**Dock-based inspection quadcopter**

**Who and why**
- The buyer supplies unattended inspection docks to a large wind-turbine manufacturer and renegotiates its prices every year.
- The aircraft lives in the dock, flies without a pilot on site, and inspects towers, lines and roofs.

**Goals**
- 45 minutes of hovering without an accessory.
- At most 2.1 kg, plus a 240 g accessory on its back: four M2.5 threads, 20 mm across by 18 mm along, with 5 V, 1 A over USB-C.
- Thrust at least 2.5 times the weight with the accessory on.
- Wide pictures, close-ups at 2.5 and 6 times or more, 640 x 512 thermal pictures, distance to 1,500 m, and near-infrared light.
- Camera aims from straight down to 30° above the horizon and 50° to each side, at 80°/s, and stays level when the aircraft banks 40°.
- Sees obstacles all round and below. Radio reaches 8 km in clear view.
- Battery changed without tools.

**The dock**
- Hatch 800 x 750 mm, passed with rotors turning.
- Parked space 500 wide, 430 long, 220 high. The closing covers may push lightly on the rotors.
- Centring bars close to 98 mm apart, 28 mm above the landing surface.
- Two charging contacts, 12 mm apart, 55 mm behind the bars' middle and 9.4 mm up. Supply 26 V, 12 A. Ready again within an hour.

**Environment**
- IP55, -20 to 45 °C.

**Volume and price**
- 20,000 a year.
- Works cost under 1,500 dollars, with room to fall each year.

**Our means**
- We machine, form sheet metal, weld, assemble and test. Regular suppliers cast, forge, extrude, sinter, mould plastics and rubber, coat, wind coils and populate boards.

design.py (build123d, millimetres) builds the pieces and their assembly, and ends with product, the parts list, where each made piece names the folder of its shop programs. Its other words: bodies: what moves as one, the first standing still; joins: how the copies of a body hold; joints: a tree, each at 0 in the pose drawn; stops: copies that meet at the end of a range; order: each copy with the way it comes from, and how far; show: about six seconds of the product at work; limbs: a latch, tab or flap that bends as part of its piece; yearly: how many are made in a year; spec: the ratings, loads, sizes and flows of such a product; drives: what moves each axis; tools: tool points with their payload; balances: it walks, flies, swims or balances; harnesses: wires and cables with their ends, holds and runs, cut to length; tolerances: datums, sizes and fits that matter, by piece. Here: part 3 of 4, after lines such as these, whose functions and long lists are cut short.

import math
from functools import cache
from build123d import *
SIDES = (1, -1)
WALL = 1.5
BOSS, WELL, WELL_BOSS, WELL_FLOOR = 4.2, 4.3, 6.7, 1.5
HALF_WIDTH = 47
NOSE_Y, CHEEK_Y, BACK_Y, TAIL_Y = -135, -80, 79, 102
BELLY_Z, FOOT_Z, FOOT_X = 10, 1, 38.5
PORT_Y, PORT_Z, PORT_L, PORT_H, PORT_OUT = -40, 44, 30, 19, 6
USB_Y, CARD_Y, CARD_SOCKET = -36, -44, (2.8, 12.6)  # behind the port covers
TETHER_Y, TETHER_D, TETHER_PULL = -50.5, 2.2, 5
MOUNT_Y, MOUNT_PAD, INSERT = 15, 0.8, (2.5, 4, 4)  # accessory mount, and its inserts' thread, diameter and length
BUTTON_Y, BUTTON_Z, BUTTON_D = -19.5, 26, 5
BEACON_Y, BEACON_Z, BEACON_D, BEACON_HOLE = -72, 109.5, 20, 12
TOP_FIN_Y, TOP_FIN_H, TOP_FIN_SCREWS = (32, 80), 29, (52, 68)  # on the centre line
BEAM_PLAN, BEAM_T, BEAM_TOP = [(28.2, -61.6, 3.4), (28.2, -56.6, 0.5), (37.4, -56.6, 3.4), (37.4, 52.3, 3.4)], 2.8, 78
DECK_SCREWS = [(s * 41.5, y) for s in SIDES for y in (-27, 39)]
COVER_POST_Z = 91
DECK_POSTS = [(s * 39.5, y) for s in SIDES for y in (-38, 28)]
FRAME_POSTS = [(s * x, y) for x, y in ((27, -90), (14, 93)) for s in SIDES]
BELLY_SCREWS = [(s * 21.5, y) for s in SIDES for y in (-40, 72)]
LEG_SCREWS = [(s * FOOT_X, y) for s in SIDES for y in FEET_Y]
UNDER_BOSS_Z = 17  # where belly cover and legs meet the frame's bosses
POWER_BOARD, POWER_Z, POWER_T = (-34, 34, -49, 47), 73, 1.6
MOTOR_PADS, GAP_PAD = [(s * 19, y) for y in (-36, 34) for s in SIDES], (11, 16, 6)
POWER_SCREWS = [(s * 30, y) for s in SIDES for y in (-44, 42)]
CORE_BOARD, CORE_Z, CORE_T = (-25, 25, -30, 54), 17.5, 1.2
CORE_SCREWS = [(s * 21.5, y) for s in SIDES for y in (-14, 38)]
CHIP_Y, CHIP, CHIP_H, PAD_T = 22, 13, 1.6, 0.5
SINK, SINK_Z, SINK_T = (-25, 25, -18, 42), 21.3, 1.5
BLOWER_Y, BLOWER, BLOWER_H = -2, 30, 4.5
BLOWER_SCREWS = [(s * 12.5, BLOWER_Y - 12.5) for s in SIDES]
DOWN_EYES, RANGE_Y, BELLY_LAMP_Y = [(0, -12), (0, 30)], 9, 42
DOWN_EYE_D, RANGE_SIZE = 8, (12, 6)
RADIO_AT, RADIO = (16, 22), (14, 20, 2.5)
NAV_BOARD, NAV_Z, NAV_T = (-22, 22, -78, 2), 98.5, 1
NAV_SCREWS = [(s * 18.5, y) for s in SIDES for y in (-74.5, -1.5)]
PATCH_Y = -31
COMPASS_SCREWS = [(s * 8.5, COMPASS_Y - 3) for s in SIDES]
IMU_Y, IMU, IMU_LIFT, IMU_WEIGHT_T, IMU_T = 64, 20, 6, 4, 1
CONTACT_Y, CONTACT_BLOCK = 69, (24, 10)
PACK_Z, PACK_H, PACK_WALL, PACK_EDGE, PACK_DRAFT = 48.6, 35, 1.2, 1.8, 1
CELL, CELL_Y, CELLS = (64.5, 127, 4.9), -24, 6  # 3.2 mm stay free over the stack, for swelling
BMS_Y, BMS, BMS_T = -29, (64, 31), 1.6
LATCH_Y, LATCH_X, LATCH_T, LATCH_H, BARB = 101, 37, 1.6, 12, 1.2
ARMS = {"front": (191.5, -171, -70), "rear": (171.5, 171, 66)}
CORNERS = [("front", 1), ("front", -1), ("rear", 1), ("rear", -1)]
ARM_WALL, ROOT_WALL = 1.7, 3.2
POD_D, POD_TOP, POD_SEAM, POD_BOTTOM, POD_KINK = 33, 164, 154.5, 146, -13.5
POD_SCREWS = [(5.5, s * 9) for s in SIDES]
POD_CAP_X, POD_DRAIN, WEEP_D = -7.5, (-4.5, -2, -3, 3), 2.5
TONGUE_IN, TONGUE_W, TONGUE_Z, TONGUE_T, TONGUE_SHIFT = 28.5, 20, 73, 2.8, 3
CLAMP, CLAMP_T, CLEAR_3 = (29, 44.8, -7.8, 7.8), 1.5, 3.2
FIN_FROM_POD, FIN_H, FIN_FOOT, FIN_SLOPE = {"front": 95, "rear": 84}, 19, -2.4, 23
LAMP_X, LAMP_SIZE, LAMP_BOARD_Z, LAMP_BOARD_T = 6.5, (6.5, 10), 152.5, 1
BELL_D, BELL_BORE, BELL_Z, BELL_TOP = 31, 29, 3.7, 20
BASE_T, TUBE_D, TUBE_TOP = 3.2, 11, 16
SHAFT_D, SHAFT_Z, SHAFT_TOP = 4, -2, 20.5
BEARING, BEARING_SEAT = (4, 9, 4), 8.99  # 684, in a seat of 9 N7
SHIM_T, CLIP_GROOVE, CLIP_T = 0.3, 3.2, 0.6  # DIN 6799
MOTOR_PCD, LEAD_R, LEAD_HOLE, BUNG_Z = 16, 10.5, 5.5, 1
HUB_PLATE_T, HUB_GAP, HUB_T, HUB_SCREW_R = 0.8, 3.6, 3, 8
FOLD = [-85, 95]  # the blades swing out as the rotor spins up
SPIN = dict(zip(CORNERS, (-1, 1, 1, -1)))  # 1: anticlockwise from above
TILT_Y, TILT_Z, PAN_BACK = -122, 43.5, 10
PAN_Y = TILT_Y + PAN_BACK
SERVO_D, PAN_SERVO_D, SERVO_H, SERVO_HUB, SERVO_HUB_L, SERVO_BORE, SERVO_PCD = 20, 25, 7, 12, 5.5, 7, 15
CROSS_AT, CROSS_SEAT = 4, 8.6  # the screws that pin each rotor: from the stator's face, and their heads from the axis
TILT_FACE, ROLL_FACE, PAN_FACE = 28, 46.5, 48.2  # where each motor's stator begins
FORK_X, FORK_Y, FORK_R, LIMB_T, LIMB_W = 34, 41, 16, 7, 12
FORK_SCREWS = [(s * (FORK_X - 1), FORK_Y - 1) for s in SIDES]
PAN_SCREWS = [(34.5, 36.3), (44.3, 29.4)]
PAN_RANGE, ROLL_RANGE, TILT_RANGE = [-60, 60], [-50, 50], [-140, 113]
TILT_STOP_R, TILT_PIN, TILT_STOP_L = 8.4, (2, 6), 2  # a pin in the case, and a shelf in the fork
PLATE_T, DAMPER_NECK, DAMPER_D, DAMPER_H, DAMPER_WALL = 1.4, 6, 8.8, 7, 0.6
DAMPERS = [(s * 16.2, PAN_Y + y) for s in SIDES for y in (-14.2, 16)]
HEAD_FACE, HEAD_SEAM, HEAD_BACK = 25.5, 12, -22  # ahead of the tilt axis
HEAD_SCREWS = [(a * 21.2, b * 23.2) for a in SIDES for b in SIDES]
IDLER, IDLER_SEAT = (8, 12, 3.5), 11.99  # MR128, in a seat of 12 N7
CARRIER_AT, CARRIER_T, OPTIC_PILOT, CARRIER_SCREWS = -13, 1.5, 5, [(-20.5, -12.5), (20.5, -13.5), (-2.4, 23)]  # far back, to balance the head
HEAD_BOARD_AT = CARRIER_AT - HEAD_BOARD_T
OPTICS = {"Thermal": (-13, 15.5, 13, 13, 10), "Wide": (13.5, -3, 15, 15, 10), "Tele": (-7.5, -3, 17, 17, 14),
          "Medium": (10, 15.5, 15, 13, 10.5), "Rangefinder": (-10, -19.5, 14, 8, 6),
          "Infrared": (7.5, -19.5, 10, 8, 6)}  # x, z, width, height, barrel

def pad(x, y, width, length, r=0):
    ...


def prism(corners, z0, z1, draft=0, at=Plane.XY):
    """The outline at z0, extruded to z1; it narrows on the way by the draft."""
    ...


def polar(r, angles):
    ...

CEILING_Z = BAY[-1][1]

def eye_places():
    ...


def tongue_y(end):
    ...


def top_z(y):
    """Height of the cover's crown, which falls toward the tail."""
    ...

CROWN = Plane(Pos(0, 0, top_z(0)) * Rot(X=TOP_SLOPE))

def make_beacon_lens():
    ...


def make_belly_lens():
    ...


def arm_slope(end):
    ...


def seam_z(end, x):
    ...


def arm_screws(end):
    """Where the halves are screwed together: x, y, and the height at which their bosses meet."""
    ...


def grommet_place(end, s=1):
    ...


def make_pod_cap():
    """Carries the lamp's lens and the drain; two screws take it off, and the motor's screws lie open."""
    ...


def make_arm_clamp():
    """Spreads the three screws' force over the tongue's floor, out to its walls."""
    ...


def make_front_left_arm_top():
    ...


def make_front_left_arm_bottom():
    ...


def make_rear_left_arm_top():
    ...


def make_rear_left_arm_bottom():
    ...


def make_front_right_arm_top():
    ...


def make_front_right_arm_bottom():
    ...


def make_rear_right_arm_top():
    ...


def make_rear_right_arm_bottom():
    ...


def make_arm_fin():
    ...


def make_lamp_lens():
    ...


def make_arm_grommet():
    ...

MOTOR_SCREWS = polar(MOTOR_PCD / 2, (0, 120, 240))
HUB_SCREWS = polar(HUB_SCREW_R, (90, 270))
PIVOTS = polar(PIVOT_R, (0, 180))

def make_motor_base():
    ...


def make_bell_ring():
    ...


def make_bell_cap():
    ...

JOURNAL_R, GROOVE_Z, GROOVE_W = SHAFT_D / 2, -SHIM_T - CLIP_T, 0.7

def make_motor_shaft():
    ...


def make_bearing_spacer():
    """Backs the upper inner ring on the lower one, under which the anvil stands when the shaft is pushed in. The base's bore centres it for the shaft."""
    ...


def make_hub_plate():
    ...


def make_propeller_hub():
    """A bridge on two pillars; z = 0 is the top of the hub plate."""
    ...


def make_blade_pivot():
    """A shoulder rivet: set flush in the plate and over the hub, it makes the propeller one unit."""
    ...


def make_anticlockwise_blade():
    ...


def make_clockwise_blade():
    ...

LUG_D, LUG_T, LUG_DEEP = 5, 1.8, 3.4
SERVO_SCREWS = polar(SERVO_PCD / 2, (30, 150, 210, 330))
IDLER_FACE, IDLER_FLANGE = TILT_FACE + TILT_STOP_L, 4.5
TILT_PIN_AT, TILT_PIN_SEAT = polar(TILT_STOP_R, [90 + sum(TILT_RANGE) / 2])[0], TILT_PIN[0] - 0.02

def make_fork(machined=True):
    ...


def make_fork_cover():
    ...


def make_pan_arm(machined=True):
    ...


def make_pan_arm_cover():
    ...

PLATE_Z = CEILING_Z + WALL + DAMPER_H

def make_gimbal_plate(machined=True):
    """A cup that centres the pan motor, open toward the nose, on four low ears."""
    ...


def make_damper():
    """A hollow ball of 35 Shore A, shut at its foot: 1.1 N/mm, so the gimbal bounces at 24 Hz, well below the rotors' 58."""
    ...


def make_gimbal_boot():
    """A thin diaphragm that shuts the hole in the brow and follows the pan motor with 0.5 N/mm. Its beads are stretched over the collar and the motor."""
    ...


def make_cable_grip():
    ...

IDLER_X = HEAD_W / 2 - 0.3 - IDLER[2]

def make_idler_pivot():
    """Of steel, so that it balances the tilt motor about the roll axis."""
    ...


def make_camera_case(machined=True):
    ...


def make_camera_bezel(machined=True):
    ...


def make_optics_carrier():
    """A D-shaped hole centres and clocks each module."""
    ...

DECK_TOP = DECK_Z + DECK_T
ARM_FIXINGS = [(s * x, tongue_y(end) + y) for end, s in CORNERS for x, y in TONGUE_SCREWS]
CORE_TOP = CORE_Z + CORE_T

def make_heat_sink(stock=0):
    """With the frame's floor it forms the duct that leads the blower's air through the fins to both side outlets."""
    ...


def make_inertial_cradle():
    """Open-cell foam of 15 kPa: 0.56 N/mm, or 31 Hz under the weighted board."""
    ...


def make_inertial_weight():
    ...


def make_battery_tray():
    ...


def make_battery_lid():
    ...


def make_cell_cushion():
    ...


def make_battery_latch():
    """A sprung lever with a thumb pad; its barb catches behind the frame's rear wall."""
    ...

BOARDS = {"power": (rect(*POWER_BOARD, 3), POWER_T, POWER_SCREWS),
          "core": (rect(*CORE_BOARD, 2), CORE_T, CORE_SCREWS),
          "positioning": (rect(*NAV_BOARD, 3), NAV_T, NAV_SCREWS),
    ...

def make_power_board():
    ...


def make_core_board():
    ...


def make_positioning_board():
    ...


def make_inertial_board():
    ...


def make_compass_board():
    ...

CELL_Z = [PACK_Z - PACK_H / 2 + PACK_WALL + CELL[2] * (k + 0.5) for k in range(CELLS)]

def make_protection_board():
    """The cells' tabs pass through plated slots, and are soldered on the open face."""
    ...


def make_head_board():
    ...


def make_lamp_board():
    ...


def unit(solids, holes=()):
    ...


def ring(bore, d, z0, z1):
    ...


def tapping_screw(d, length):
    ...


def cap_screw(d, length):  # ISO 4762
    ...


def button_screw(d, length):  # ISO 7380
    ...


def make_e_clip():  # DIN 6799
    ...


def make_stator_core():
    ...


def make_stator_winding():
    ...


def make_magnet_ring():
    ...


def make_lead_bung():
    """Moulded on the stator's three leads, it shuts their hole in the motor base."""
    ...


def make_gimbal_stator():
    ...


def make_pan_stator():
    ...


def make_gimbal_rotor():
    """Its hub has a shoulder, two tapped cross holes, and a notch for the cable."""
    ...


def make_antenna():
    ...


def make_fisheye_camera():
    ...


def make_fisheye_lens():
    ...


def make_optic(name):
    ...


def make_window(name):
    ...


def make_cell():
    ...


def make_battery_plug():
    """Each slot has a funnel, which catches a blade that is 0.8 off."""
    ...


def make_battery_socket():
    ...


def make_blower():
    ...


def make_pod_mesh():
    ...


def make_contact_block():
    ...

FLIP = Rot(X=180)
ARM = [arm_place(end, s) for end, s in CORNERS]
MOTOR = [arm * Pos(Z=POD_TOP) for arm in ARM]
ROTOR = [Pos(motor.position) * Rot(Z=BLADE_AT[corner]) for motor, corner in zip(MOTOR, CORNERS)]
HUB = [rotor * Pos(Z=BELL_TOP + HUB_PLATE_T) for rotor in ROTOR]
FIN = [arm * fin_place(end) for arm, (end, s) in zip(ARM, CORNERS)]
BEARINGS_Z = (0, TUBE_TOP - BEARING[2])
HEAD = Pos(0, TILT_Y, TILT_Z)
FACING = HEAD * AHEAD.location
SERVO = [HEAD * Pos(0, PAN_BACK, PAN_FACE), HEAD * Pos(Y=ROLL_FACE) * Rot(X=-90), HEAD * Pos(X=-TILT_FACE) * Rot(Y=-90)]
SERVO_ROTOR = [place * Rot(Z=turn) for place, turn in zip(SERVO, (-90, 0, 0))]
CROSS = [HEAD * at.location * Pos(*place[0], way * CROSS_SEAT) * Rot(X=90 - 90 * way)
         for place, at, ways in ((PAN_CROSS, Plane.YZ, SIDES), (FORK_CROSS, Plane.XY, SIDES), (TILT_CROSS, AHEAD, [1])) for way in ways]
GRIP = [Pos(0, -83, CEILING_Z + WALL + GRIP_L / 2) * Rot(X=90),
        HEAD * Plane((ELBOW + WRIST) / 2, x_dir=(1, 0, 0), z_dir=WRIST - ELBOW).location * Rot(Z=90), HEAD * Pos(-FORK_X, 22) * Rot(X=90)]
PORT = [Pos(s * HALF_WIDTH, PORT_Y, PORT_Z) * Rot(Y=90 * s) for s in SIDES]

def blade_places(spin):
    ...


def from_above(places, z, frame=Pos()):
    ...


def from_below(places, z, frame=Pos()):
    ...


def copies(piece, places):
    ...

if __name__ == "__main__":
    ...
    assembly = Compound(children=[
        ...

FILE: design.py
        Pos(0, BEACON_Y, BEACON_Z) * make_beacon_lens(),  # Beacon lens-1
        Pos(0, BELLY_LAMP_Y, BELLY_Z) * make_belly_lens(),  # Belly lens-1
        *copies(make_fisheye_camera(), eye_places()),  # Fisheye camera
        *copies(make_fisheye_lens(), eye_places()),  # Fisheye lens
        Pos(Z=POWER_Z) * make_power_board(),  # Power board-1
        Pos() * make_battery_socket(),  # Battery socket-1
        *copies(unit([prism(pad(0, 0, *GAP_PAD[:2]), 0, GAP_PAD[2])]), [Pos(x + math.copysign(1.5, x), y, DECK_TOP) for x, y in MOTOR_PADS]),  # Gap pad
        Pos(Z=CORE_Z) * make_core_board(),  # Core board-1
        Pos(0, CHIP_Y, CORE_TOP) * unit([prism(pad(0, 0, CHIP, CHIP), 0, CHIP_H)]),  # Processor-1
        Pos(0, CHIP_Y, CORE_TOP + CHIP_H) * unit([prism(pad(0, 0, CHIP, CHIP), 0, PAD_T)]),  # Thermal pad-1
        Pos(*RADIO_AT, CORE_Z) * FLIP * unit([prism(pad(0, 0, *RADIO[:2], 0.5), 0, RADIO[2])]),  # Radio module-1
        Pos() * make_heat_sink(),  # Heat sink-1
        Pos(0, BLOWER_Y, SINK_Z + SINK_T) * make_blower(),  # Blower-1
        *copies(unit([prism(pad(0, 0, 9, 9, 1), 0, 3), ring(0, DOWN_EYE_D, 3, CORE_Z - BELLY_Z)]), from_below(DOWN_EYES, CORE_Z)),  # Downward camera
        Pos(0, RANGE_Y, BELLY_Z) * unit([prism(pad(0, 0, *RANGE_SIZE, 2), 0, CORE_Z - BELLY_Z)]),  # Height sensor-1
        Pos(Y=CONTACT_Y) * make_contact_block(),  # Charging block-1
        *copies(unit([prism(pad(0, 0, 8, 7, 1), -0.6, 0)]), from_above([(s * 6, CONTACT_Y) for s in SIDES], BELLY_Z)),  # Charging contact
        Pos(Z=NAV_Z) * make_positioning_board(),  # Positioning board-1
        Pos(0, PATCH_Y, NAV_Z + NAV_T) * unit([prism(pad(0, 0, 25, 25, 3), 0, 4), prism(pad(0, 0, 18, 18, 2), 4, 6)]),  # Satellite antenna-1
        Pos(0, IMU_Y, DECK_TOP) * make_inertial_cradle(),  # Inertial cradle-1
        Pos(0, IMU_Y, DECK_TOP + IMU_LIFT) * make_inertial_weight(),  # Inertial weight-1
        Pos(0, IMU_Y, DECK_TOP + IMU_LIFT + IMU_WEIGHT_T) * make_inertial_board(),  # Inertial board-1
        Pos(Z=NAV_Z) * make_compass_board(),  # Compass board-1
        Pos(Z=PACK_Z) * make_battery_tray(),  # Battery tray-1
        Pos(Z=PACK_Z) * make_battery_lid(),  # Battery lid-1
        *copies(make_battery_latch(), [Pos(Z=PACK_Z) * Rot(Y=turn) for turn in (0, 180)]),  # Battery latch
        *copies(make_cell(), [Pos(Z=z) for z in CELL_Z]),  # Cell
        Pos(0, CELL_Y + CELL[1] / 2, CELL_Z[-1] + CELL[2] / 2) * make_cell_cushion(),  # Cell cushion-1
        Pos(0, BMS_Y + BMS_T, PACK_Z) * Rot(X=90) * make_protection_board(),  # Protection board-1
        Pos() * make_battery_plug(),  # Battery plug-1
        ARM[0] * make_front_left_arm_top(),  # Front left arm top-1
        ARM[0] * make_front_left_arm_bottom(),  # Front left arm bottom-1
        ARM[1] * make_front_right_arm_top(),  # Front right arm top-1
        ARM[1] * make_front_right_arm_bottom(),  # Front right arm bottom-1
        ARM[2] * make_rear_left_arm_top(),  # Rear left arm top-1
        ARM[2] * make_rear_left_arm_bottom(),  # Rear left arm bottom-1
        ARM[3] * make_rear_right_arm_top(),  # Rear right arm top-1
        ARM[3] * make_rear_right_arm_bottom(),  # Rear right arm bottom-1
        *copies(make_pod_cap(), ARM),  # Pod cap
        *copies(make_pod_mesh(), ARM),  # Pod mesh
        *copies(make_arm_clamp(), [Pos(0, tongue_y(end), TONGUE_Z + TONGUE_T) * Rot(Z=90 - 90 * s) for end, s in CORNERS]),  # Arm clamp
        *copies(make_arm_grommet(), [grommet_place(*corner) for corner in CORNERS]),  # Arm grommet
        *copies(make_arm_fin(), FIN),  # Arm fin
        *copies(make_antenna(), FIN),  # Antenna
        *copies(make_lamp_board(), [arm * Pos(Z=LAMP_BOARD_Z) for arm in ARM]),  # Lamp board
        *copies(make_lamp_lens(), [arm * Pos(LAMP_X, 0, POD_BOTTOM) for arm in ARM]),  # Lamp lens
        *copies(make_motor_base(), MOTOR),  # Motor base
        *copies(make_stator_core(), MOTOR),  # Stator core
        *copies(make_stator_winding(), MOTOR),  # Stator winding
        *copies(make_lead_bung(), MOTOR),  # Lead bung
        *copies(unit([ring(5.9, BEARING[1], 0, BEARING[2])]), [motor * Pos(Z=z) for motor in MOTOR for z in BEARINGS_Z]),  # Bearing outer ring
        *copies(unit([ring(BEARING[0], 5.6, 0, BEARING[2])]), [rotor * Pos(Z=z) for rotor in ROTOR for z in BEARINGS_Z]),  # Bearing inner ring
        *copies(make_bearing_spacer(), [rotor * Pos(Z=BEARING[2]) for rotor in ROTOR]),  # Bearing spacer
        *copies(make_motor_shaft(), ROTOR),  # Motor shaft
        *copies(make_bell_cap(), ROTOR),  # Bell cap
        *copies(make_bell_ring(), ROTOR),  # Bell ring
        *copies(make_magnet_ring(), ROTOR),  # Magnet ring
        *copies(unit([ring(SHAFT_D + 0.1, 5.6, -SHIM_T, 0)]), ROTOR),  # Shim
        *copies(make_e_clip(), [rotor * Pos(Z=GROOVE_Z) for rotor in ROTOR]),  # E-clip
        *copies(make_hub_plate(), [rotor * Pos(Z=BELL_TOP) for rotor in ROTOR]),  # Hub plate
        *copies(make_propeller_hub(), HUB),  # Propeller hub
        *copies(make_blade_pivot(), [place for hub in HUB for place in from_above(PIVOTS, 0, hub)]),  # Blade pivot
        *copies(make_anticlockwise_blade(), blade_places(1)),  # Anticlockwise blade
        *copies(make_clockwise_blade(), blade_places(-1)),  # Clockwise blade
        Pos(0, PAN_Y, PLATE_Z) * make_gimbal_plate(),  # Gimbal plate-1
        *copies(make_damper(), from_above(DAMPERS, CEILING_Z + WALL)),  # Damper
        Pos(0, PAN_Y, CEILING_Z + WALL) * make_gimbal_boot(),  # Gimbal boot-1
        *copies(make_cable_grip(), GRIP),  # Cable grip
        SERVO[0] * make_pan_stator(),  # Pan stator-1
        SERVO_ROTOR[0] * make_gimbal_rotor(),  # Pan rotor-1
        *copies(make_gimbal_stator(), SERVO[1:]),  # Gimbal stator
        *copies(make_gimbal_rotor(), SERVO_ROTOR[1:]),  # Gimbal rotor
        HEAD * make_pan_arm(),  # Pan arm-1
        HEAD * make_pan_arm_cover(),  # Pan arm cover-1
        HEAD * make_fork(),  # Fork-1
        HEAD * make_fork_cover(),  # Fork cover-1
        HEAD * Rot(Y=90) * make_idler_pivot(),  # Idler pivot-1
        HEAD * Pos(X=IDLER_X) * Rot(Y=90) * unit([ring(IDLER[0], 9.4, 0, IDLER[2])]),  # Idler inner ring-1
        HEAD * Pos(X=IDLER_X) * Rot(Y=90) * unit([ring(9.5, IDLER[1], 0, IDLER[2])]),  # Idler outer ring-1
        HEAD * make_camera_case(),  # Camera case-1
        HEAD * Pos(IDLER_FACE - 0.5 - TILT_PIN[1], *TILT_PIN_AT) * Rot(Y=90) * unit([ring(0, TILT_PIN[0], 0, TILT_PIN[1])]),  # Tilt stop pin-1
        HEAD * make_camera_bezel(),  # Camera bezel-1
        FACING * Pos(Z=CARRIER_AT) * make_optics_carrier(),  # Optics carrier-1
        FACING * Pos(Z=HEAD_BOARD_AT) * make_head_board(),  # Head board-1
        HEAD * make_optic("Wide"),  # Wide module-1
        HEAD * make_optic("Medium"),  # Medium module-1
        HEAD * make_optic("Tele"),  # Tele module-1
        HEAD * make_optic("Thermal"),  # Thermal module-1
        HEAD * make_optic("Rangefinder"),  # Rangefinder module-1
        HEAD * make_optic("Infrared"),  # Infrared module-1
        HEAD * make_window("Wide"),  # Wide window-1
        HEAD * make_window("Medium"),  # Medium window-1
        HEAD * make_window("Tele"),  # Tele window-1
        HEAD * make_window("Thermal"),  # Thermal window-1
        HEAD * make_window("Rangefinder"),  # Rangefinder window-1
        HEAD * make_window("Infrared"),  # Infrared window-1
        *copies(tapping_screw(2.5, 8), from_above(DECK_SCREWS, DECK_TOP)),  # Deck screw
        *copies(button_screw(3, 10), from_above(ARM_FIXINGS, TONGUE_Z + TONGUE_T + CLAMP_T)),  # Arm screw
        *copies(tapping_screw(2, 6), from_above(DECK_POSTS + FRAME_POSTS, COVER_POST_Z + WELL_FLOOR)),  # Cover screw
        *copies(tapping_screw(2, 6), from_below(BELLY_SCREWS + LEG_SCREWS, UNDER_BOSS_Z - WELL_FLOOR)),  # Belly screw
        *copies(tapping_screw(2, 6), from_above(POWER_SCREWS, POWER_Z + POWER_T)),  # Power board screw
        *copies(tapping_screw(2, 6), from_below(NAV_SCREWS, NAV_Z)),  # Positioning board screw
        *copies(tapping_screw(2, 6), from_below(COMPASS_SCREWS, NAV_Z)),  # Compass screw
        *copies(tapping_screw(2, 6), from_below([(0, y) for y in TOP_FIN_SCREWS], -WALL, CROWN.location)),  # Fin screw
        *copies(tapping_screw(2, 10), from_below(CORE_SCREWS, CORE_Z)),  # Core board screw
        *copies(cap_screw(2, 8), from_above(BLOWER_SCREWS, SINK_Z + SINK_T + BLOWER_H)),  # Blower screw
        *copies(tapping_screw(2, 6), [arm * Pos(x, s * y, z - WELL_FLOOR) * FLIP for arm, (end, s) in zip(ARM, CORNERS) for x, y, z in arm_screws(end)]),  # Shoulder screw
        *copies(tapping_screw(2, 8), [place for arm in ARM for place in from_below(POD_SCREWS, LAMP_BOARD_Z - WELL_FLOOR, arm)]),  # Pod screw
        *copies(button_screw(2.5, 5), [place for motor in MOTOR for place in from_below(MOTOR_SCREWS, -1.2 * ARM_WALL, motor)]),  # Motor screw
        *copies(button_screw(2.5, 10), [place for hub in HUB for place in from_above(HUB_SCREWS, HUB_GAP + HUB_T, hub)]),  # Hub screw
        *copies(cap_screw(1.6, 4), from_above(SERVO_SCREWS, SERVO_H + PLATE_T, SERVO[0])),  # Plate screw
        *copies(cap_screw(1.6, 5), from_above(PAN_SCREWS, LUG_T, HEAD * Plane.YZ.location)),  # Pan arm screw
        *copies(cap_screw(1.6, 5), from_above(FORK_SCREWS, LUG_T, HEAD)),  # Fork screw
        *copies(cap_screw(1.6, 5), CROSS),  # Rotor screw
        *copies(cap_screw(1.6, 5), from_below(HEAD_SCREWS, HEAD_SEAM - 2.5, FACING)),  # Bezel screw
        *copies(cap_screw(1.6, 6), from_above(CARRIER_SCREWS, CARRIER_AT + CARRIER_T, FACING)),  # Carrier screw
    ])


# ---------------------------------------------------------------- wiring
UP, DOWN, FORE, AFT, LEFT, RIGHT = (0, 0, 1), (0, 0, -1), (0, -1, 0), (0, 1, 0), (1, 0, 0), (-1, 0, 0)
ARM_NAMES = [f"{end.capitalize()} {'left' if s > 0 else 'right'}" for end, s in CORNERS]


def spot(place, x=0, y=0, z=0):
    return [round(v, 3) for v in (place * Pos(x, y, z)).position]


def heading(place, x=0, y=0, z=0):
    return [round(v, 4) for v in ((place * Pos(x, y, z)).position - place.position).normalized()]


# What the plugs carry, from pin 1 on
LAMP_NETS = [[f"+5V_LAMP{n}", f"LAMP_RED{n}", f"LAMP_GREEN{n}"] for n in range(1, 5)]
POD_NETS = ["+5V", "LAMP_RED", "LAMP_GREEN"]
IMU_NETS = ["+3V3", "GND", "IMU_SCL", "IMU_SDA"]
COMPASS_NETS = ["+3V3", "GND", "NAV_SCL", "GND", "NAV_SDA"]  # five ways, too wide for the fisheyes' sockets; a ground parts clock and data
SERVO_NETS = ["+12V_GIMBAL", "GND", "SERVO_BUS"]
GIMBAL_NETS = [*SERVO_NETS, "VIDEO_P", "VIDEO_N", "GND"]
COVER_NETS = ["+3V3", "GND", "BEACON", "NAV_SCL", "NAV_SDA", "EYES_P", "EYES_N", "GND"]
LINK_NETS = ["+22V", "+22V", "GND", "GND", "ESC1", "ESC2", "ESC3", "ESC4", "PACK_SCL", "PACK_SDA", "WAKE"]
PACK_NETS = ["GND", "PACK_SCL", "PACK_SDA", "WAKE", "VBAT"]
BLOWER_NETS = ["+12V", "FAN_RETURN"]
DOCK_NETS = ["+DOCK", "GND"]
CARD_NETS = ["+3V3_VISION", "GND", "SD_CLK", "SD_CMD", "SD_D0", "SD_D1", "SD_D2", "SD_D3"]
PORT_NETS = [[f"+5V_USB{n}", "GND", f"USB{n}_N", f"USB{n}_P", f"USB{n}_CC1", f"USB{n}_CC2", *more] for n, more in ((1, []), (2, ["WAKE", "GND"]))]
EYE_NETS = [["+3V3_EYES", "GND", f"EYE{n}_P", f"EYE{n}_N"] for n in range(1, 5)]
PHASE_NETS = [[f"{phase}{n}" for phase in "UVW"] for n in range(1, 5)]

# Where the boards take them
LAMP_PLUG_X = 30.5
LINK_PLUG_X, COVER_PLUG_X, BLOWER_PLUG_Y, PORT_PLUG_Y, CARD_PLUG_Y = -14, 14, 4.5, -23.5, -5
COAX_SOCKETS, COAX_SOCKET_H = [(s * x, y) for x, y in ((8, -26), (14, 50)) for s in SIDES], 1.25
COLOURS = ["brown", "orange", "white", "yellow", "blue", "green", "violet", "grey"]


def plug(board, ref, n=1, **more):
    return {"board": f"{board} board-{n}", "ref": f"J{ref}", **more}


def leads(copy, at, out, row, pitch=1, by="lead", **more):
    return {"on": copy, "by": by, "at": at, "out": out, "row": row, "pitch": pitch, **more}


def dab(copy, at, along, by="glue", **more):
    return {"by": by, "on": copy, "at": at, "along": along, **more}


def wires(nets, start, end, size, amps, first=1, last=1):
    """Pin to pin, from the pins first and last on; signals carry 10 mA."""
    return [[net, f"{start}.{first + k}", f"{end}.{last + k}",
             f"{size} {'red' if net[0] == '+' else 'black' if net == 'GND' else COLOURS[k % len(COLOURS)]}",
             0.01 if net.endswith(("_P", "_N", "SCL", "SDA", "BUS")) or net.startswith(("ESC", "BEACON", "WAKE", "USB", "SD")) else amps] for k, net in enumerate(nets)]


def video_pair(nets, start, end, first):
    """Two 50 ohm micro-coaxes on the last three pins; their screens share the third."""
    return [{"kind": "micro-coax AWG42", "d": 0.3, "from": start, "to": end,
             "cores": [[nets[k - 3], str(first + k), str(first + k), colour, 0.01], [nets[-1], str(first + 2), str(first + 2), "black", 0.01]]}
            for k, colour in enumerate(("white", "blue"))]


def arm_harness(k):
    (end, s), n, arm, title = CORNERS[k], k + 1, ARM[k], ARM_NAMES[k]
    top, fitted, root = f"{title} arm top-1", f"Arm screw-{3 * n}", ARMS[end][2]
    inward, toward_middle = heading(arm, -1, 0, -arm_slope(end)), -math.copysign(1, root)

    def in_arm(x, above=0):
        return spot(arm, x, 0, seam_z(end, x) + above)

    coax, *way_down = {"front": [136, (24, -60, 82), (20, -53, 72), (19, -51, 45), (19, -50, 28), (22, -34, 15)],
                       "rear": [112, (38, 54, 87), (40, 48.5, 76), (40, 48, 45), (38, 50, 28), (28, 50, 16)]}[end]
    return {
        "name": f"{title} arm", "after": f"Arm grommet-{n}",
        "ends": {"motor": leads(f"Lead bung-{n}", spot(MOTOR[k], -LEAD_R, 0, BUNG_Z), DOWN, heading(arm, y=1),
                                pins={str(j + 1): spot(MOTOR[k], x - LEAD_R, y, BUNG_Z) for j, (x, y) in enumerate(polar(1.2, (0, s * 120, s * 240)))}),
                 "lamp": plug("Lamp", 1, n),
                 "antenna": leads(f"Antenna-{n}", spot(FIN[k], -8.4, 0, -8.2), inward, heading(arm, y=1), by="solder"),
                 "bridge": plug("Power", 2 + n, out=UP, after=fitted),
                 "switch": plug("Power", 6 + n, after=fitted, fitted_in_place=True),
                 "radio": {"on": "Core board-1", "by": "U.FL", "at": [*COAX_SOCKETS[k], CORE_Z - COAX_SOCKET_H], "out": DOWN, "row": AFT, "exit": (s, 0, 0),
                           "after": fitted}},  # snaps onto one of the sockets J8 to J11
        "holds": {"pod": dab(top, in_arm(-26, 2), inward), "fin": dab(top, in_arm(-FIN_FROM_POD[end] - 24, 2.6), inward),
                  "root": {"by": f"Arm grommet-{n}", "at": spot(grommet_place(end, s), z=1.4), "along": (-s, 0, 0)}},  # bedded in silicone
        "runs": [["motor", 22.5, "pod", FIN_FROM_POD[end] + 9, in_arm(-FIN_FROM_POD[end], -2), "fin", 67, "root"], ["lamp", 29, spot(arm, POD_CAP_X, 3, POD_SEAM + 1.5), "pod"], ["antenna", 17, "fin"],
                 ["root", 60, [s * 30, root + toward_middle * 6, 88], [s * 21, root + toward_middle * 22, 89], "bridge"],
                 ["root", 50, [s * 35, root + toward_middle * 8, 86], [s * 32, root + toward_middle * 25, 88], "switch"],
                 ["root", coax, *[[s * x, y, z] for x, y, z in way_down], "radio"]],
        "wires": wires(PHASE_NETS[k], "bridge", "motor", "AWG20 silicone", 6) +
                 wires([f"{a}>{b}" for a, b in zip(LAMP_NETS[k], POD_NETS)], "switch", "lamp", "AWG30 PTFE", 0.04),
        "cables": [{"kind": "coax", "d": 0.81, "from": "radio", "to": "antenna", "amps": 0.1}]}


def gimbal_harness():
    """A daisy chain through the three hollow shafts; it twists along each axis."""
    behind, outside = ROLL_FACE + SERVO_H, -TILT_FACE - SERVO_H
    chain = ["core", "pan", "roll", "tilt", "head"]

    def local(*points):
        return [spot(HEAD, *point) for point in points]

    return {
        "name": "Gimbal", "after": "Cable grip-3",
        "ends": {"core": plug("Core", 3, after="Plate screw-4", fitted_in_place=True),
                 "pan": leads("Pan stator-1", spot(SERVO[0], 0, 8.5, SERVO_H + 0.5), (0, -0.5, 0.87), LEFT, 1.2, "solder", after="Plate screw-4"),
                 "roll": leads("Gimbal stator-1", spot(HEAD, -2.4, behind + 0.5, 6), UP, LEFT, 1.2, "solder"),
                 "tilt": leads("Gimbal stator-2", spot(HEAD, outside - 0.5, 6, -2.4), AFT, UP, 1.2, "solder"),
                 "head": plug("Head", 1, after="Head board-1")},
        "holds": {"shaft": dab("Frame-1", [0, -56.4, 48], UP),
                  **{name: {"by": f"Cable grip-{k + 1}", "at": spot(GRIP[k]), "along": heading(GRIP[k], z=1)} for k, name in enumerate(("brow", "arm", "fork"))}},
        "runs": [["core", 50, [0, -48, 22], "shaft", 62, [0, -56.4, 68], [0, -58, 81], [0, -68, 88], "brow"], ["brow", 32, *local((0, 25, 57)), "pan"],
                 ["brow", 92, *local((0, 26, 57.5), (0, 15, 58.5), (0, PAN_BACK, 54), (0, PAN_BACK, 45), (0, 16, 41), (0, 27, 35)), "arm"], ["arm", 26, "roll"],
                 ["arm", 96, *local((1.5, 55, 13), (0.5, 55.3, 4), (0, 51, 0), (0, 44, 0), (-6, FORK_Y - 0.3, 0), (-20, FORK_Y - 0.3, 0), (-30, 35.5, -1)), "fork"],
                 ["fork", 14, "tilt"],
                 ["fork", 89, *local((-34.4, 15, 0.5), (-36.4, 8, 1.5), (-36, 2, 0.5), (-32, 0, 0), (-24, 0, 0), (-20, 5, 0), (-19.5, 13, 0), (-14, 18, 0), (0, 17, 0)), "head"]],
        "wires": [wire for a, b, amps in zip(chain, chain[1:], (0.92, 0.67, 0.5, 0.34)) for wire in wires(SERVO_NETS, a, b, "AWG28 flex", amps)],
        "cables": video_pair(GIMBAL_NETS, "core", "head", 4)}


def eye_harness(k):
    eye, s, front = eye_places()[k], SIDES[k % 2], k < 2
    y = -96 if front else 30
    return {"name": f"Fisheye {k + 1}", "after": "Positioning board screw-4",
            "ends": {"hub": plug("Positioning", 2 + k, keyed="by its length"), "eye": leads(f"Fisheye camera-{k + 1}", spot(eye, z=-8), heading(eye, z=-1), heading(eye, x=1))},
            "holds": {"roof": dab("Top cover-1", [s * 17, y, top_z(y) - 3.2], FORE if front else AFT, "tape")},
            "runs": [{"via": ["hub", 22 if front else 30, "roof", 45 if front else 75, [s * 27, -112 if front else 78, 95], "eye"], "cover": "twisted"}],
            "wires": wires(EYE_NETS[k], "hub", "eye", "AWG32 PTFE", 0.1)}


def port_harness(k):
    s, inside = SIDES[k], HALF_WIDTH - 7
    harness = {"name": f"Port {k + 1}", "after": "Core board screw-4",
               "ends": {"core": plug("Core", 6 + k), "socket": leads(f"USB socket-{k + 1}", [s * (inside + 1), USB_Y, PORT_Z - 1.9], DOWN, AFT)},
               "runs": [{"via": ["socket", 44, [s * 39, USB_Y - 1, 28], [s * 37, -30, 18], "core"], "cover": "twisted"}],
               "wires": wires(PORT_NETS[k][:6], "core", "socket", "AWG30 PTFE", (0.01, 1)[k])}
    if "WAKE" in PORT_NETS[k]:
        harness["ends"]["button"] = leads("Power button-1", [-inside, BUTTON_Y, BUTTON_Z], LEFT, AFT, 1.5)
        harness["runs"].append(["button", 29, [-33, BUTTON_Y + 3, 23], [-36, BUTTON_Y, 17], "core"])
        harness["wires"] += wires(PORT_NETS[k][6:], "core", "button", "AWG30 PTFE", 0.01, 7)
    return harness


def lead(name, after, start, finish, way, nets, size, amps, **holds):
    return {"name": name, "after": after, "ends": {"a": start, "b": finish}, "holds": holds, "runs": [["a", *way, "b"]], "wires": wires(nets, "a", "b", size, amps)}

# VBAT  22.1 V, 9 A in hover, 54 A peak at 20 V, laid out for 60 A: six cells, protection board (fuse, high-side switches), blade connector,
#       power board. The dock charges it with 12 A through the belly contacts and a 16 A fuse.
#       The power button pulls WAKE low: the pack's own controller starts, precharges the bus and closes the switches; a long press opens them.
#       On dock power the flight controller pulls WAKE. The stop button is on the dock, and stops the bridges by radio.
# Power board, each behind its own fuse: +3V3 0.2 A for the bridges' controllers; +5V 0.2 A for the lamps; +22V 1.7 A over the power link.
# Core board, four converters from +22V, each behind its own fuse:
#       +3V3 0.8 A: flight controller, inertial, positioning and compass boards, fisheyes (own fuse).
#       +3V3_VISION 2.4 A: processor, flash, card, downward cameras, belly lamp.
#       +5V 1.6 A: radio, and 1 A for accessories at the right USB port.  +12V 1 A: blower, gimbal (own 1.25 A fuse).
# Rotor motors: one sensorless bridge each on the power board, 12 A peak, cut off at 15.6 A, no brake or encoder (arm harnesses).
#       A ceramic capacitor at each half bridge takes the switching edges, and two hybrid polymer cans the ripple.
# Lamps: red and green in each pod, each pod fused and switched by itself on the power board; beacon and belly lamp on their own boards.
# Gimbal motors: own drivers and Hall encoders, on the flight controller's servo bus (gimbal harness).
# Fisheye cameras and compass: positioning board (their leads, cover link). Head cameras and gyro: head board (gimbal harness).
# Inertial unit, antennas, USB ports, card socket, button and blower: core board, each by its own lead.
HARNESSES = [
    *[arm_harness(k) for k in range(4)], gimbal_harness(), *[eye_harness(k) for k in range(4)], *[port_harness(k) for k in range(2)],
    lead("Power link", "Core board screw-4", plug("Power", 2), plug("Core", 1), [110, [-4, -49, 88], [-11, -54, 72], [LINK_PLUG_X, -49, 23]],
         LINK_NETS, "AWG28 silicone", 0.8),
    {**lead("Cover link", "Cable grip-1", plug("Core", 2), plug("Positioning", 1), [80, [12, -49, 23], [11, -55, 60], "deck", 68, [10, -64, 87], [8, -54, 93], [3, -32, 93]],
            COVER_NETS[:5], "AWG30 silicone", 0.6, deck=dab("Deck-1", [11, -57.2, BEAM_TOP], UP)), "cables": video_pair(COVER_NETS, "a", "b", 6)},
    lead("Compass lead", "Compass screw-2", plug("Positioning", 7), plug("Compass", 1), [37, "roof", 36], COMPASS_NETS, "AWG32 PTFE", 0.01,
         roof=dab("Top cover-1", [0, 38, top_z(38) - 2.5], AFT, "tape")),
    lead("Card lead", "Core board screw-4", leads("Card socket-1", [HALF_WIDTH - 11, CARD_Y, PORT_Z - CARD_SOCKET[1] / 2], DOWN, LEFT, 0.6), plug("Core", 16),
         [60, [35, -42, 27], [33, -30, 24], [36, -14, 21]], CARD_NETS, "AWG32 PTFE", 0.2),
    lead("Inertial lead", "Core board screw-4", plug("Core", 5), plug("Inertial", 1),
         [60, [-18, 62, 22], [-38, 56, 26], "wall", 69, [-41.5, 45, 68], [-38, 47, 81], [-27, 50, 84], [-21, 58, 82]],
         IMU_NETS, "AWG32 flex", 0.02, wall=dab("Frame-1", [-43.6, 45, 48], UP)),
    lead("Dock leads", "Core board screw-4", leads("Charging block-1", [CONTACT_BLOCK[0] / 2, CONTACT_Y - 3, 23], LEFT, UP, 2.6), plug("Power", 11, out=UP),
         [57, [36, 58, 24], "wall", 90, [41.3, 46, 68], [39, 45, 82], [26, 45, 89], [10, 44, 90]], DOCK_NETS, "AWG14 PTFE", 12,
         wall=dab("Frame-1", [42, 50, 48], UP)),
    lead("Blower lead", "@sensors", leads("Blower-1", [BLOWER / 2, BLOWER_PLUG_Y, 25], LEFT, AFT), plug("Core", 4), [30, [28, BLOWER_PLUG_Y, 25], [33, BLOWER_PLUG_Y, 20]],
         BLOWER_NETS, "AWG30 PTFE", 0.1),
]


# ---------------------------------------------------------------- the product
def made(names, material, finish):
    return {name: {"folder": name.lower().replace(" ", "_"), "material": material, "finish": finish} for name in names}


def bought(name, finish, grams, **more):
    return {"bought": name, "finish": finish, "grams": grams, **more}


def nth(piece, k, count=1):
    """The copies of a piece that belong to the k-th sub-assembly."""
    return [f"{piece}-{k * count + j + 1}" for j in range(count)]


def every(piece, count):
    return nth(piece, 0, count)


def put(names, way, travel=30):
    return {"put": [names] if isinstance(names, str) else names, "from": list(way), "travel": travel}


GREY, DARK, BLACK = "#9a9ca0 plastic", "#55575b paint", "black plastic"
ARM_HALVES = [f"{name} arm {half}" for name in ARM_NAMES for half in ("top", "bottom")]
STATOR = "wound stator 2611, 12 slots, 380 rpm/V, 22 V 260 W, for a brushless outrunner motor"
GIMBAL_MOTOR = "hollow-shaft brushless gimbal servo motor 20 x 7, 12 V 2 W, with bearings, Hall encoder and driver"
PAN_MOTOR = "hollow-shaft brushless gimbal servo motor 25 x 7, 12 V 3 W, with bearings, stop pins, Hall encoder and driver"
ROTOR_THREADS = [{"male": False, "d": 1.6, "pitch": 0.35, "from": [0, s * SERVO_HUB / 2, -CROSS_AT], "to": [0, s * (SERVO_BORE / 2 - 0.1), -CROSS_AT]} for s in SIDES]
FISHEYE = "sealed fisheye vision camera 3.3 V 0.3 W, with lead"
CHARGING = "dock charging contact block, 2 poles, 26 V 12 A, with reverse blocking and leads"
BLADE_CONNECTOR = "5-way blade battery connector 30 V 60 A"
BLADES = {corner: nth("Anticlockwise blade" if SPIN[corner] > 0 else "Clockwise blade", k // 2, 2) for k, corner in enumerate(CORNERS)}

PIECES = {
    **made(["Frame"], "PC V0", GREY),
    **made(["Battery tray", "Battery lid"], "PC-ABS V0", GREY),
    **made(["Top cover", "Belly cover", "Top fin", "Arm fin"], "PC-ABS", GREY),
    **made([*ARM_HALVES, "Pod cap"], "PA6-GF30", GREY),
    **made(["Propeller hub"], "PA6-GF30", "#3a3b3e plastic"),
    **made(["Anticlockwise blade", "Clockwise blade"], "PA6-GF30", "#74777d plastic"),
    **made(["Battery latch"], "PC-ABS V0", "#55575b plastic"),
    **made(["Pan arm cover", "Fork cover"], "PC-ABS", "#55575b plastic"),
    **made(["Cover gasket", "Belly gasket"], "foam", "#7c7e82 rubber"),
    **made(["Damper", "Gimbal boot"], "silicone", "black rubber"),
    **made(["Arm grommet", "Cable grip", "Battery wiper"], "rubber EPDM", "black rubber"),
    **made(["Foot pad", "Port cover"], "rubber EPDM", "#696b6f rubber"),
    **made(["Cell cushion", "Sensor collar", "Contact collar", "Inertial cradle"], "foam", "black foam"),
    **made(["Beacon lens"], "PC", "#4a4f58 plastic"),  # smoked, and passes light
    **made(["Belly lens", "Lamp lens"], "PC", "clear"),
    **made(["Motor base", "Bell cap", "Bearing spacer"], "aluminium 6061-T6", "#17181a anodised"),
    **made(["Bell ring"], "mild steel S235", "#57504a nickel"),
    **made(["Motor shaft"], "stainless steel 420", "stainless steel"),
    **made(["Hub plate", "Blade pivot", "Idler pivot", "Arm clamp"], "stainless steel 304", "stainless steel"),
    **made(["Inertial weight"], "brass C360", "brass"),
    **made(["Gimbal plate", "Pan arm", "Fork", "Camera case", "Camera bezel"], "aluminium A380", DARK),
    **made(["Deck", "Heat sink"], "aluminium A380", "aluminium"),
    **made(["Optics carrier"], "aluminium 5052-H32", "aluminium"),
    **made([f"{name.capitalize()} board" for name in BOARDS], "FR4", BLACK),  # black solder mask; lacquered against damp
    "Stator core": bought(STATOR, "steel", 17),
    "Stator winding": bought(STATOR, "copper", 11),
    "Lead bung": bought(STATOR, "black rubber", 0.1, material="silicone"),
    "Magnet ring": bought("14-pole neodymium rotor magnet ring 29 x 26.5 x 11, plated", "nickel", 7.5),
    "Bearing outer ring": {"bought": "BEARING 684"},
    "Bearing inner ring": {"bought": "BEARING 684"},
    "Shim": bought("shim washer 4.1 x 5.6 x 0.3", "stainless steel", 0.03),  # picked by thickness to set the end play
    "Tilt stop pin": {"bought": "ISO2338 2x6"},
    "E-clip": {"bought": "DIN6799 3.2"},
    "Pan stator": bought(PAN_MOTOR, "blackened steel", 14, threads=[
        {"male": False, "d": 1.6, "pitch": 0.35, "from": [x, y, SERVO_H], "to": [x, y, SERVO_H - 3.5]} for x, y in SERVO_SCREWS]),
    "Pan rotor": bought(PAN_MOTOR, "stainless steel", 4, threads=ROTOR_THREADS),
    "Gimbal stator": bought(GIMBAL_MOTOR, "blackened steel", 8),
    "Gimbal rotor": bought(GIMBAL_MOTOR, "stainless steel", 4, threads=ROTOR_THREADS),
    "Idler outer ring": bought("ball bearing MR128 8 x 12 x 3.5", "stainless steel", 0.7),
    "Idler inner ring": bought("ball bearing MR128 8 x 12 x 3.5", "stainless steel", 0.4),
    "Wide module": bought("48 MP camera module, 24 mm equivalent, 3.3 V 0.6 W", BLACK, 11),
    "Medium module": bought("48 MP camera module, 70 mm equivalent, 3.3 V 0.6 W", BLACK, 11),
    "Tele module": bought("48 MP camera module, 168 mm equivalent, 3.3 V 0.6 W", "#12383a plastic", 15),
    "Thermal module": bought("640 x 512 thermal camera core, 3.3 V 0.6 W", BLACK, 10),
    "Rangefinder module": bought("laser rangefinder module 1800 m, 3.3 V 0.5 W", BLACK, 6),
    "Infrared module": bought("near-infrared illuminator module, 3.3 V 0.6 W", BLACK, 3),
    **{f"{name} window": bought(f"coated optical glass 0.8 mm, cut for the {name.lower()} module", "clear", 0.5, material="glass") for name in OPTICS},
    "Thermal window": bought("germanium window 13.3 x 0.8", "#16161c plastic", 0.6, material="glass"),
    "Fisheye camera": bought(FISHEYE, BLACK, 2),
    "Fisheye lens": bought(FISHEYE, "clear", 0.3, material="glass"),
    "Downward camera": bought("board-mounted vision camera 3.3 V 0.3 W", BLACK, 1.5),
    "Height sensor": bought("board-mounted infrared range sensor 3.3 V 0.1 W", BLACK, 1),
    "Antenna": bought("2.4 and 5.8 GHz antenna on a carrier, with coax lead", "copper", 0.6),
    "Satellite antenna": bought("stacked ceramic GNSS patch antenna 25 x 25", "#d9c9a0 plastic", 14),
    "Processor": bought("vision and video processor 6 W, system in package with 4 GB LPDDR4 and its core regulators, BGA 13 x 13", BLACK, 1),
    "Radio module": bought("shielded 2.4 and 5.8 GHz video radio module with clock, amplifiers and filters, four 50 ohm ports, 5 V 3 W", "nickel", 2),
    "Gap pad": bought("soft thermal gap pad 11 x 16 x 6", "#5aa0d8 rubber", 2.5, material="silicone"),
    "Card socket": bought("microSD panel socket with lead", "stainless steel", 1),
    "Mount insert": bought("knurled brass insert M2.5 x 4", "brass", 0.25, threads=[{"male": False, "d": INSERT[0], "pitch": 0.45, "from": [0, 0, 0], "to": [0, 0, -INSERT[2]]}]),
    "Pod mesh": bought("self-adhesive water-repellent air filter mesh 8 x 7", BLACK, 0.01),
    "Thermal pad": bought("thermal pad 13 x 13 x 0.5", "#5aa0d8 rubber", 0.3, material="silicone"),
    "Blower": bought("blower fan 30 x 30 x 4.5, 12 V 1 W", BLACK, 6),
    "USB socket": bought("sealed USB-C panel socket with lead", "stainless steel", 1.5),
    "Power button": bought("sealed push button 5 mm with leads", "#696b6f plastic", 1),
    "Vent membrane": bought("self-adhesive PTFE vent membrane 64 x 7.5", BLACK, 0.2),
    "Inlet mesh": bought("self-adhesive water-repellent air filter mesh 48 x 15", BLACK, 0.1),
    "Outlet mesh": bought("self-adhesive water-repellent air filter mesh 56 x 16.5", BLACK, 0.1),
    "Charging block": bought(CHARGING, BLACK, 9),
    "Charging contact": bought(CHARGING, "gold", 0.3),
    "Cell": bought("lithium-ion pouch cell 3.7 V 6770 mAh, 127 x 64.5 x 4.9", "aluminium", 94),
    "Battery plug": bought(BLADE_CONNECTOR + ", pack side", BLACK, 4),
    "Battery socket": bought(BLADE_CONNECTOR + ", board side", BLACK, 9),
    # Every screw has a locking patch, and those that pass the skin a sealing patch under the head
    **{f"{name} screw": {"bought": standard} for standard, names in {
        "TAPPING 2.5x8": ["Deck"], "ISO7380 M3x10": ["Arm"],
        "TAPPING 2x6": ["Cover", "Belly", "Power board", "Positioning board", "Compass", "Fin", "Shoulder"],
        "TAPPING 2x8": ["Pod"], "TAPPING 2x10": ["Core board"], "ISO4762 M2x8": ["Blower"],
        "ISO7380 M2.5x5": ["Motor"], "ISO7380 M2.5x10": ["Hub"],
        "ISO4762 M1.6x4": ["Plate"], "ISO4762 M1.6x6": ["Carrier"], "ISO4762 M1.6x5": ["Pan arm", "Fork", "Rotor", "Bezel"]}.items() for name in names},
}
PIECES["Blade pivot"]["set"] = True
for name in ("Hub", "Motor", "Pan arm", "Fork", "Rotor", "Bezel"):  # these stand in the weather
    PIECES[f"{name} screw"]["finish"] = "black zinc flake"

BODIES = {
    "airframe": ["Frame-1"],
    "pan arm": ["Pan arm-1", "Pan arm cover-1", "Pan rotor-1", "Gimbal stator-1", "Cable grip-2", *every("Pan arm screw", 2), *nth("Rotor screw", 0, 2)],
    "fork": ["Fork-1", "Fork cover-1", "Gimbal rotor-1", "Gimbal stator-2", "Idler pivot-1", "Idler inner ring-1", "Cable grip-3",
             *every("Fork screw", 2), *nth("Rotor screw", 1, 2)],
    "head": ["Camera case-1", "Camera bezel-1", "Optics carrier-1", "Head board-1", "Gimbal rotor-2", "Rotor screw-5", "Idler outer ring-1", "Tilt stop pin-1",
             *[f"{name} {kind}-1" for name in OPTICS for kind in ("module", "window")],
             *every("Bezel screw", 4), *every("Carrier screw", 3)],
    "battery": ["Battery tray-1", "Battery lid-1", *every("Battery latch", 2), *every("Cell", CELLS), "Cell cushion-1", "Protection board-1", "Battery plug-1"],
    "left port cover": ["Port cover-1"],
    "right port cover": ["Port cover-2"],
}
JOINTS = [
    {"name": "gimbal pan", "type": "hinge", "on": "airframe", "moves": "pan arm", "at": spot(SERVO[0]), "axis": UP, "range": PAN_RANGE},
    {"name": "gimbal roll", "type": "hinge", "on": "pan arm", "moves": "fork", "at": spot(SERVO[1]), "axis": AFT, "range": ROLL_RANGE},
    {"name": "gimbal tilt", "type": "hinge", "on": "fork", "moves": "head", "at": spot(SERVO[2]), "axis": RIGHT, "range": TILT_RANGE},
]
# Rated at 5.6 kPa of shear in the air gap (22 x 3.5 for pan, 17 x 3.5 for roll and tilt); 15 kPa for a second at peak
SERVOS = [(["Pan stator-1", "Pan rotor-1"], 0.015, 0.04), *[(nth("Gimbal stator", k) + nth("Gimbal rotor", k), 0.009, 0.024) for k in range(2)]]
DRIVES = [{"joint": joint["name"], "by": motor, "rated": rated, "peak": peak, "speed": 100} for joint, (motor, rated, peak) in zip(JOINTS, SERVOS)]
LATCH_SWING = 4.4
LIMBS = [{"name": f"{hand} latch", "of": latch, "box": [[LATCH_X - 1, BACK_Y - 5, -12], [LATCH_X + 6, LATCH_Y - 3, 12]],
          "at": [s * (LATCH_X + LATCH_T / 2), LATCH_Y - 3, PACK_Z], "axis": [0, 0, -s], "range": [0, LATCH_SWING]}
         for hand, latch, s in zip(("left", "right"), every("Battery latch", 2), SIDES)]
JOINTS += [
    {"name": "battery", "type": "slide", "on": "airframe", "moves": "battery", "at": [0, BACK_Y, PACK_Z], "axis": AFT, "range": [0, 125], "comes_out": True,
     "after": {latch["name"]: LATCH_SWING for latch in LIMBS}, "holds_by": ["Battery latch-1", "Frame-1"]},
    *[{"name": cover, "type": "turn-slide", "on": "airframe", "moves": cover, "at": spot(port, y=TETHER_Y - PORT_Y), "axis": heading(port, z=1),
       "range": {"slide": [0, TETHER_PULL], "turn": [0, 180]}, "after": {f"{cover}.slide": TETHER_PULL},
       "holds_by": [*BODIES[cover], "Frame-1"]} for cover, port in zip(("left port cover", "right port cover"), PORT)],
]
JOINS = [
    *[[name, "Frame-1", "glue"] for name in (*every("USB socket", 2), *every("Vent membrane", 2), *every("Outlet mesh", 2),
                                             "Card socket-1", "Power button-1", "Charging block-1", "Battery wiper-1")],
    ["Gimbal boot-1", "Frame-1", "press"],
    *[[name, "Belly cover-1", "press"] for name in every("Foot pad", 4)],
    *[[name, "Top cover-1", "press"] for name in every("Mount insert", 4)],
    *[[name, "Top cover-1", "glue"] for name in (*every("Fisheye camera", 4), "Beacon lens-1", "Cover gasket-1")],
    *[[name, "Belly cover-1", "glue"] for name in ("Belly lens-1", "Inlet mesh-1", "Sensor collar-1", "Contact collar-1", "Belly gasket-1")],
    *[[name, "Charging block-1", "glue"] for name in every("Charging contact", 2)],
    ["Battery socket-1", "Power board-1", "solder"],
    *[[name, "Core board-1", "solder"] for name in ("Processor-1", "Radio module-1", "Height sensor-1", *every("Downward camera", 2))],
    ["Thermal pad-1", "Heat sink-1", "glue"],
    ["Satellite antenna-1", "Positioning board-1", "solder"],
    *[[name, "Deck-1", "glue"] for name in ("Inertial cradle-1", *every("Gap pad", 4))],
    *[[name, "Inertial weight-1", "glue"] for name in ("Inertial cradle-1", "Inertial board-1")],
    *[[name, "Protection board-1", "solder"] for name in (*every("Cell", CELLS), "Battery plug-1")],
    *[[a, b, "glue"] for a, b in zip([*every("Cell", CELLS), "Cell cushion-1"], ["Battery tray-1", *every("Cell", CELLS)])],
    ["Battery lid-1", "Battery tray-1", "weld"],
    *[[name, "Battery tray-1", "weld"] for name in every("Battery latch", 2)],
    *[[name, other, "snap"] for name in every("Damper", 4) for other in ("Frame-1", "Gimbal plate-1")],
    *[[name, "Pan arm-1", "glue"] for name in ("Pan rotor-1", "Gimbal stator-1")],
    *[[name, "Fork-1", "glue"] for name in ("Gimbal rotor-1", "Gimbal stator-2", "Idler pivot-1")],
    *[[grip, other, "glue"] for grip, other in zip(every("Cable grip", 3), ("Frame-1", "Pan arm-1", "Fork-1"))],
    ["Gimbal rotor-2", "Camera case-1", "glue"],
    *[[name, "Camera case-1", "press"] for name in ("Idler outer ring-1", "Tilt stop pin-1")],
    ["Idler inner ring-1", "Idler pivot-1", "press"],  # a push fit
    *[[f"{name} module-1", other, how] for name in OPTICS for other, how in (("Optics carrier-1", "glue"), ("Head board-1", "solder"))],
    *[[f"{name} window-1", "Camera bezel-1", "glue"] for name in OPTICS],
]
STOPS = [*[{"joint": "gimbal pan", "at": at, "between": ["Pan arm-1", "Pan stator-1"]} for at in PAN_RANGE],
         *[{"joint": "gimbal roll", "at": at, "between": ["Fork-1", "Pan arm-1"]} for at in ROLL_RANGE],
         *[{"joint": "gimbal tilt", "at": at, "between": ["Tilt stop pin-1", "Fork-1"]} for at in TILT_RANGE]]
ARM_STEPS, ARM_FITTING, PROPELLER_STEPS = [], [], []
for k, (corner, title) in enumerate(zip(CORNERS, ARM_NAMES)):
    name, n = title.lower(), k + 1
    rotor, top, bottom = f"{name} rotor", f"{title} arm top-1", f"{title} arm bottom-1"
    inner, outer = nth("Bearing inner ring", k, 2), nth("Bearing outer ring", k, 2)
    BODIES[rotor] = [*[f"{piece}-{n}" for piece in ("Bell cap", "Bell ring", "Magnet ring", "Motor shaft", "Bearing spacer", "Shim", "E-clip", "Hub plate", "Propeller hub")],
                     *inner, *nth("Blade pivot", k, 2), *nth("Hub screw", k, 2)]
    JOINTS.append({"name": rotor, "type": "hinge", "on": "airframe", "moves": rotor, "at": spot(MOTOR[k], z=TUBE_TOP / 2), "axis": [0, 0, SPIN[corner]]})
    DRIVES.append({"joint": rotor, "by": [f"Stator core-{n}", f"Magnet ring-{n}"], "rated": 0.15, "peak": 0.3, "speed": 39000})
    for j, blade in enumerate(BLADES[corner]):
        BODIES[f"{name} blade {j + 1}"] = [blade]
        JOINTS.append({"name": f"{name} fold {j + 1}", "type": "hinge", "on": rotor, "moves": f"{name} blade {j + 1}",
                       "at": spot(HUB[k], *PIVOTS[j], HUB_GAP / 2), "axis": [0, 0, SPIN[corner]], "range": FOLD, "holds_by": "load"})
        STOPS += [{"joint": JOINTS[-1]["name"], "at": at, "between": [blade, f"Propeller hub-{n}"]} for at in FOLD]
    JOINS += [[f"Stator core-{n}", f"Motor base-{n}", "glue"], [f"Motor shaft-{n}", f"Bell cap-{n}", "press"],
              [f"Bell ring-{n}", f"Bell cap-{n}", "glue"], [f"Magnet ring-{n}", f"Bell ring-{n}", "glue"],
              *[[race, f"Motor base-{n}", "press"] for race in outer],
              *[[race, f"Motor shaft-{n}", "press"] for race in inner],  # a push fit, kept by the E-clip
              [f"Arm fin-{n}", top, "glue"], [f"Antenna-{n}", f"Arm fin-{n}", "glue"], [bottom, top, "glue"], [f"Arm grommet-{n}", top, "glue"],
              [f"Pod mesh-{n}", top, "glue"], [f"Lamp lens-{n}", f"Pod cap-{n}", "glue"],
              *[[pivot, f"{piece}-{n}", "stake"] for pivot in nth("Blade pivot", k, 2) for piece in ("Hub plate", "Propeller hub")]]
    ARM_STEPS += [
        {"group": f"{name} bell", "steps": [put(f"Bell cap-{n}", UP), put(f"Motor shaft-{n}", DOWN), put(f"Bell ring-{n}", DOWN), put(f"Magnet ring-{n}", DOWN)]},
        {"group": f"{name} motor", "steps": [
            put(f"Motor base-{n}", UP), put([outer[0], inner[0]], DOWN), put(f"Bearing spacer-{n}", UP), put([outer[1], inner[1]], UP),
            put([f"Stator core-{n}", f"Stator winding-{n}", f"Lead bung-{n}"], UP), put(f"@{name} bell", UP), put(f"Shim-{n}", DOWN), put(f"E-clip-{n}", heading(ROTOR[k], x=-1), 25)]},
        {"group": f"{name} arm", "steps": [
            put(top, UP), put(f"Arm fin-{n}", DOWN, 40), put(f"Antenna-{n}", DOWN, 40), put(f"@{name} motor", UP), put(nth("Motor screw", k, 3), DOWN),
            put(f"Pod mesh-{n}", DOWN), put(f"Lamp board-{n}", DOWN), put(f"Arm grommet-{n}", DOWN), put(bottom, DOWN, 40), put(nth("Shoulder screw", k, 3), DOWN, 40),
            put(f"Pod cap-{n}", DOWN), put(f"Lamp lens-{n}", DOWN), put(nth("Pod screw", k, 2), DOWN)]},
        {"group": f"{name} propeller", "steps": [  # stacked upside down, with the pivots' long ends in the hub, and then riveted
            put(f"Propeller hub-{n}", UP), put(nth("Blade pivot", k, 2), DOWN), put(BLADES[corner], DOWN), put(f"Hub plate-{n}", DOWN)]}]
    ARM_FITTING += [put(f"@{name} arm", (corner[1], 0, 0), 40), put(f"Arm clamp-{n}", UP), put(nth("Arm screw", k, 3), UP)]  # its root is bedded in sealant
    PROPELLER_STEPS += [put(f"@{name} propeller", UP), put(nth("Hub screw", k, 2), UP)]

ORDER = [
    *ARM_STEPS,
    {"group": "optics", "steps": [put("Optics carrier-1", FORE), put([f"{name} module-1" for name in OPTICS], FORE), put("Head board-1", AFT)]},
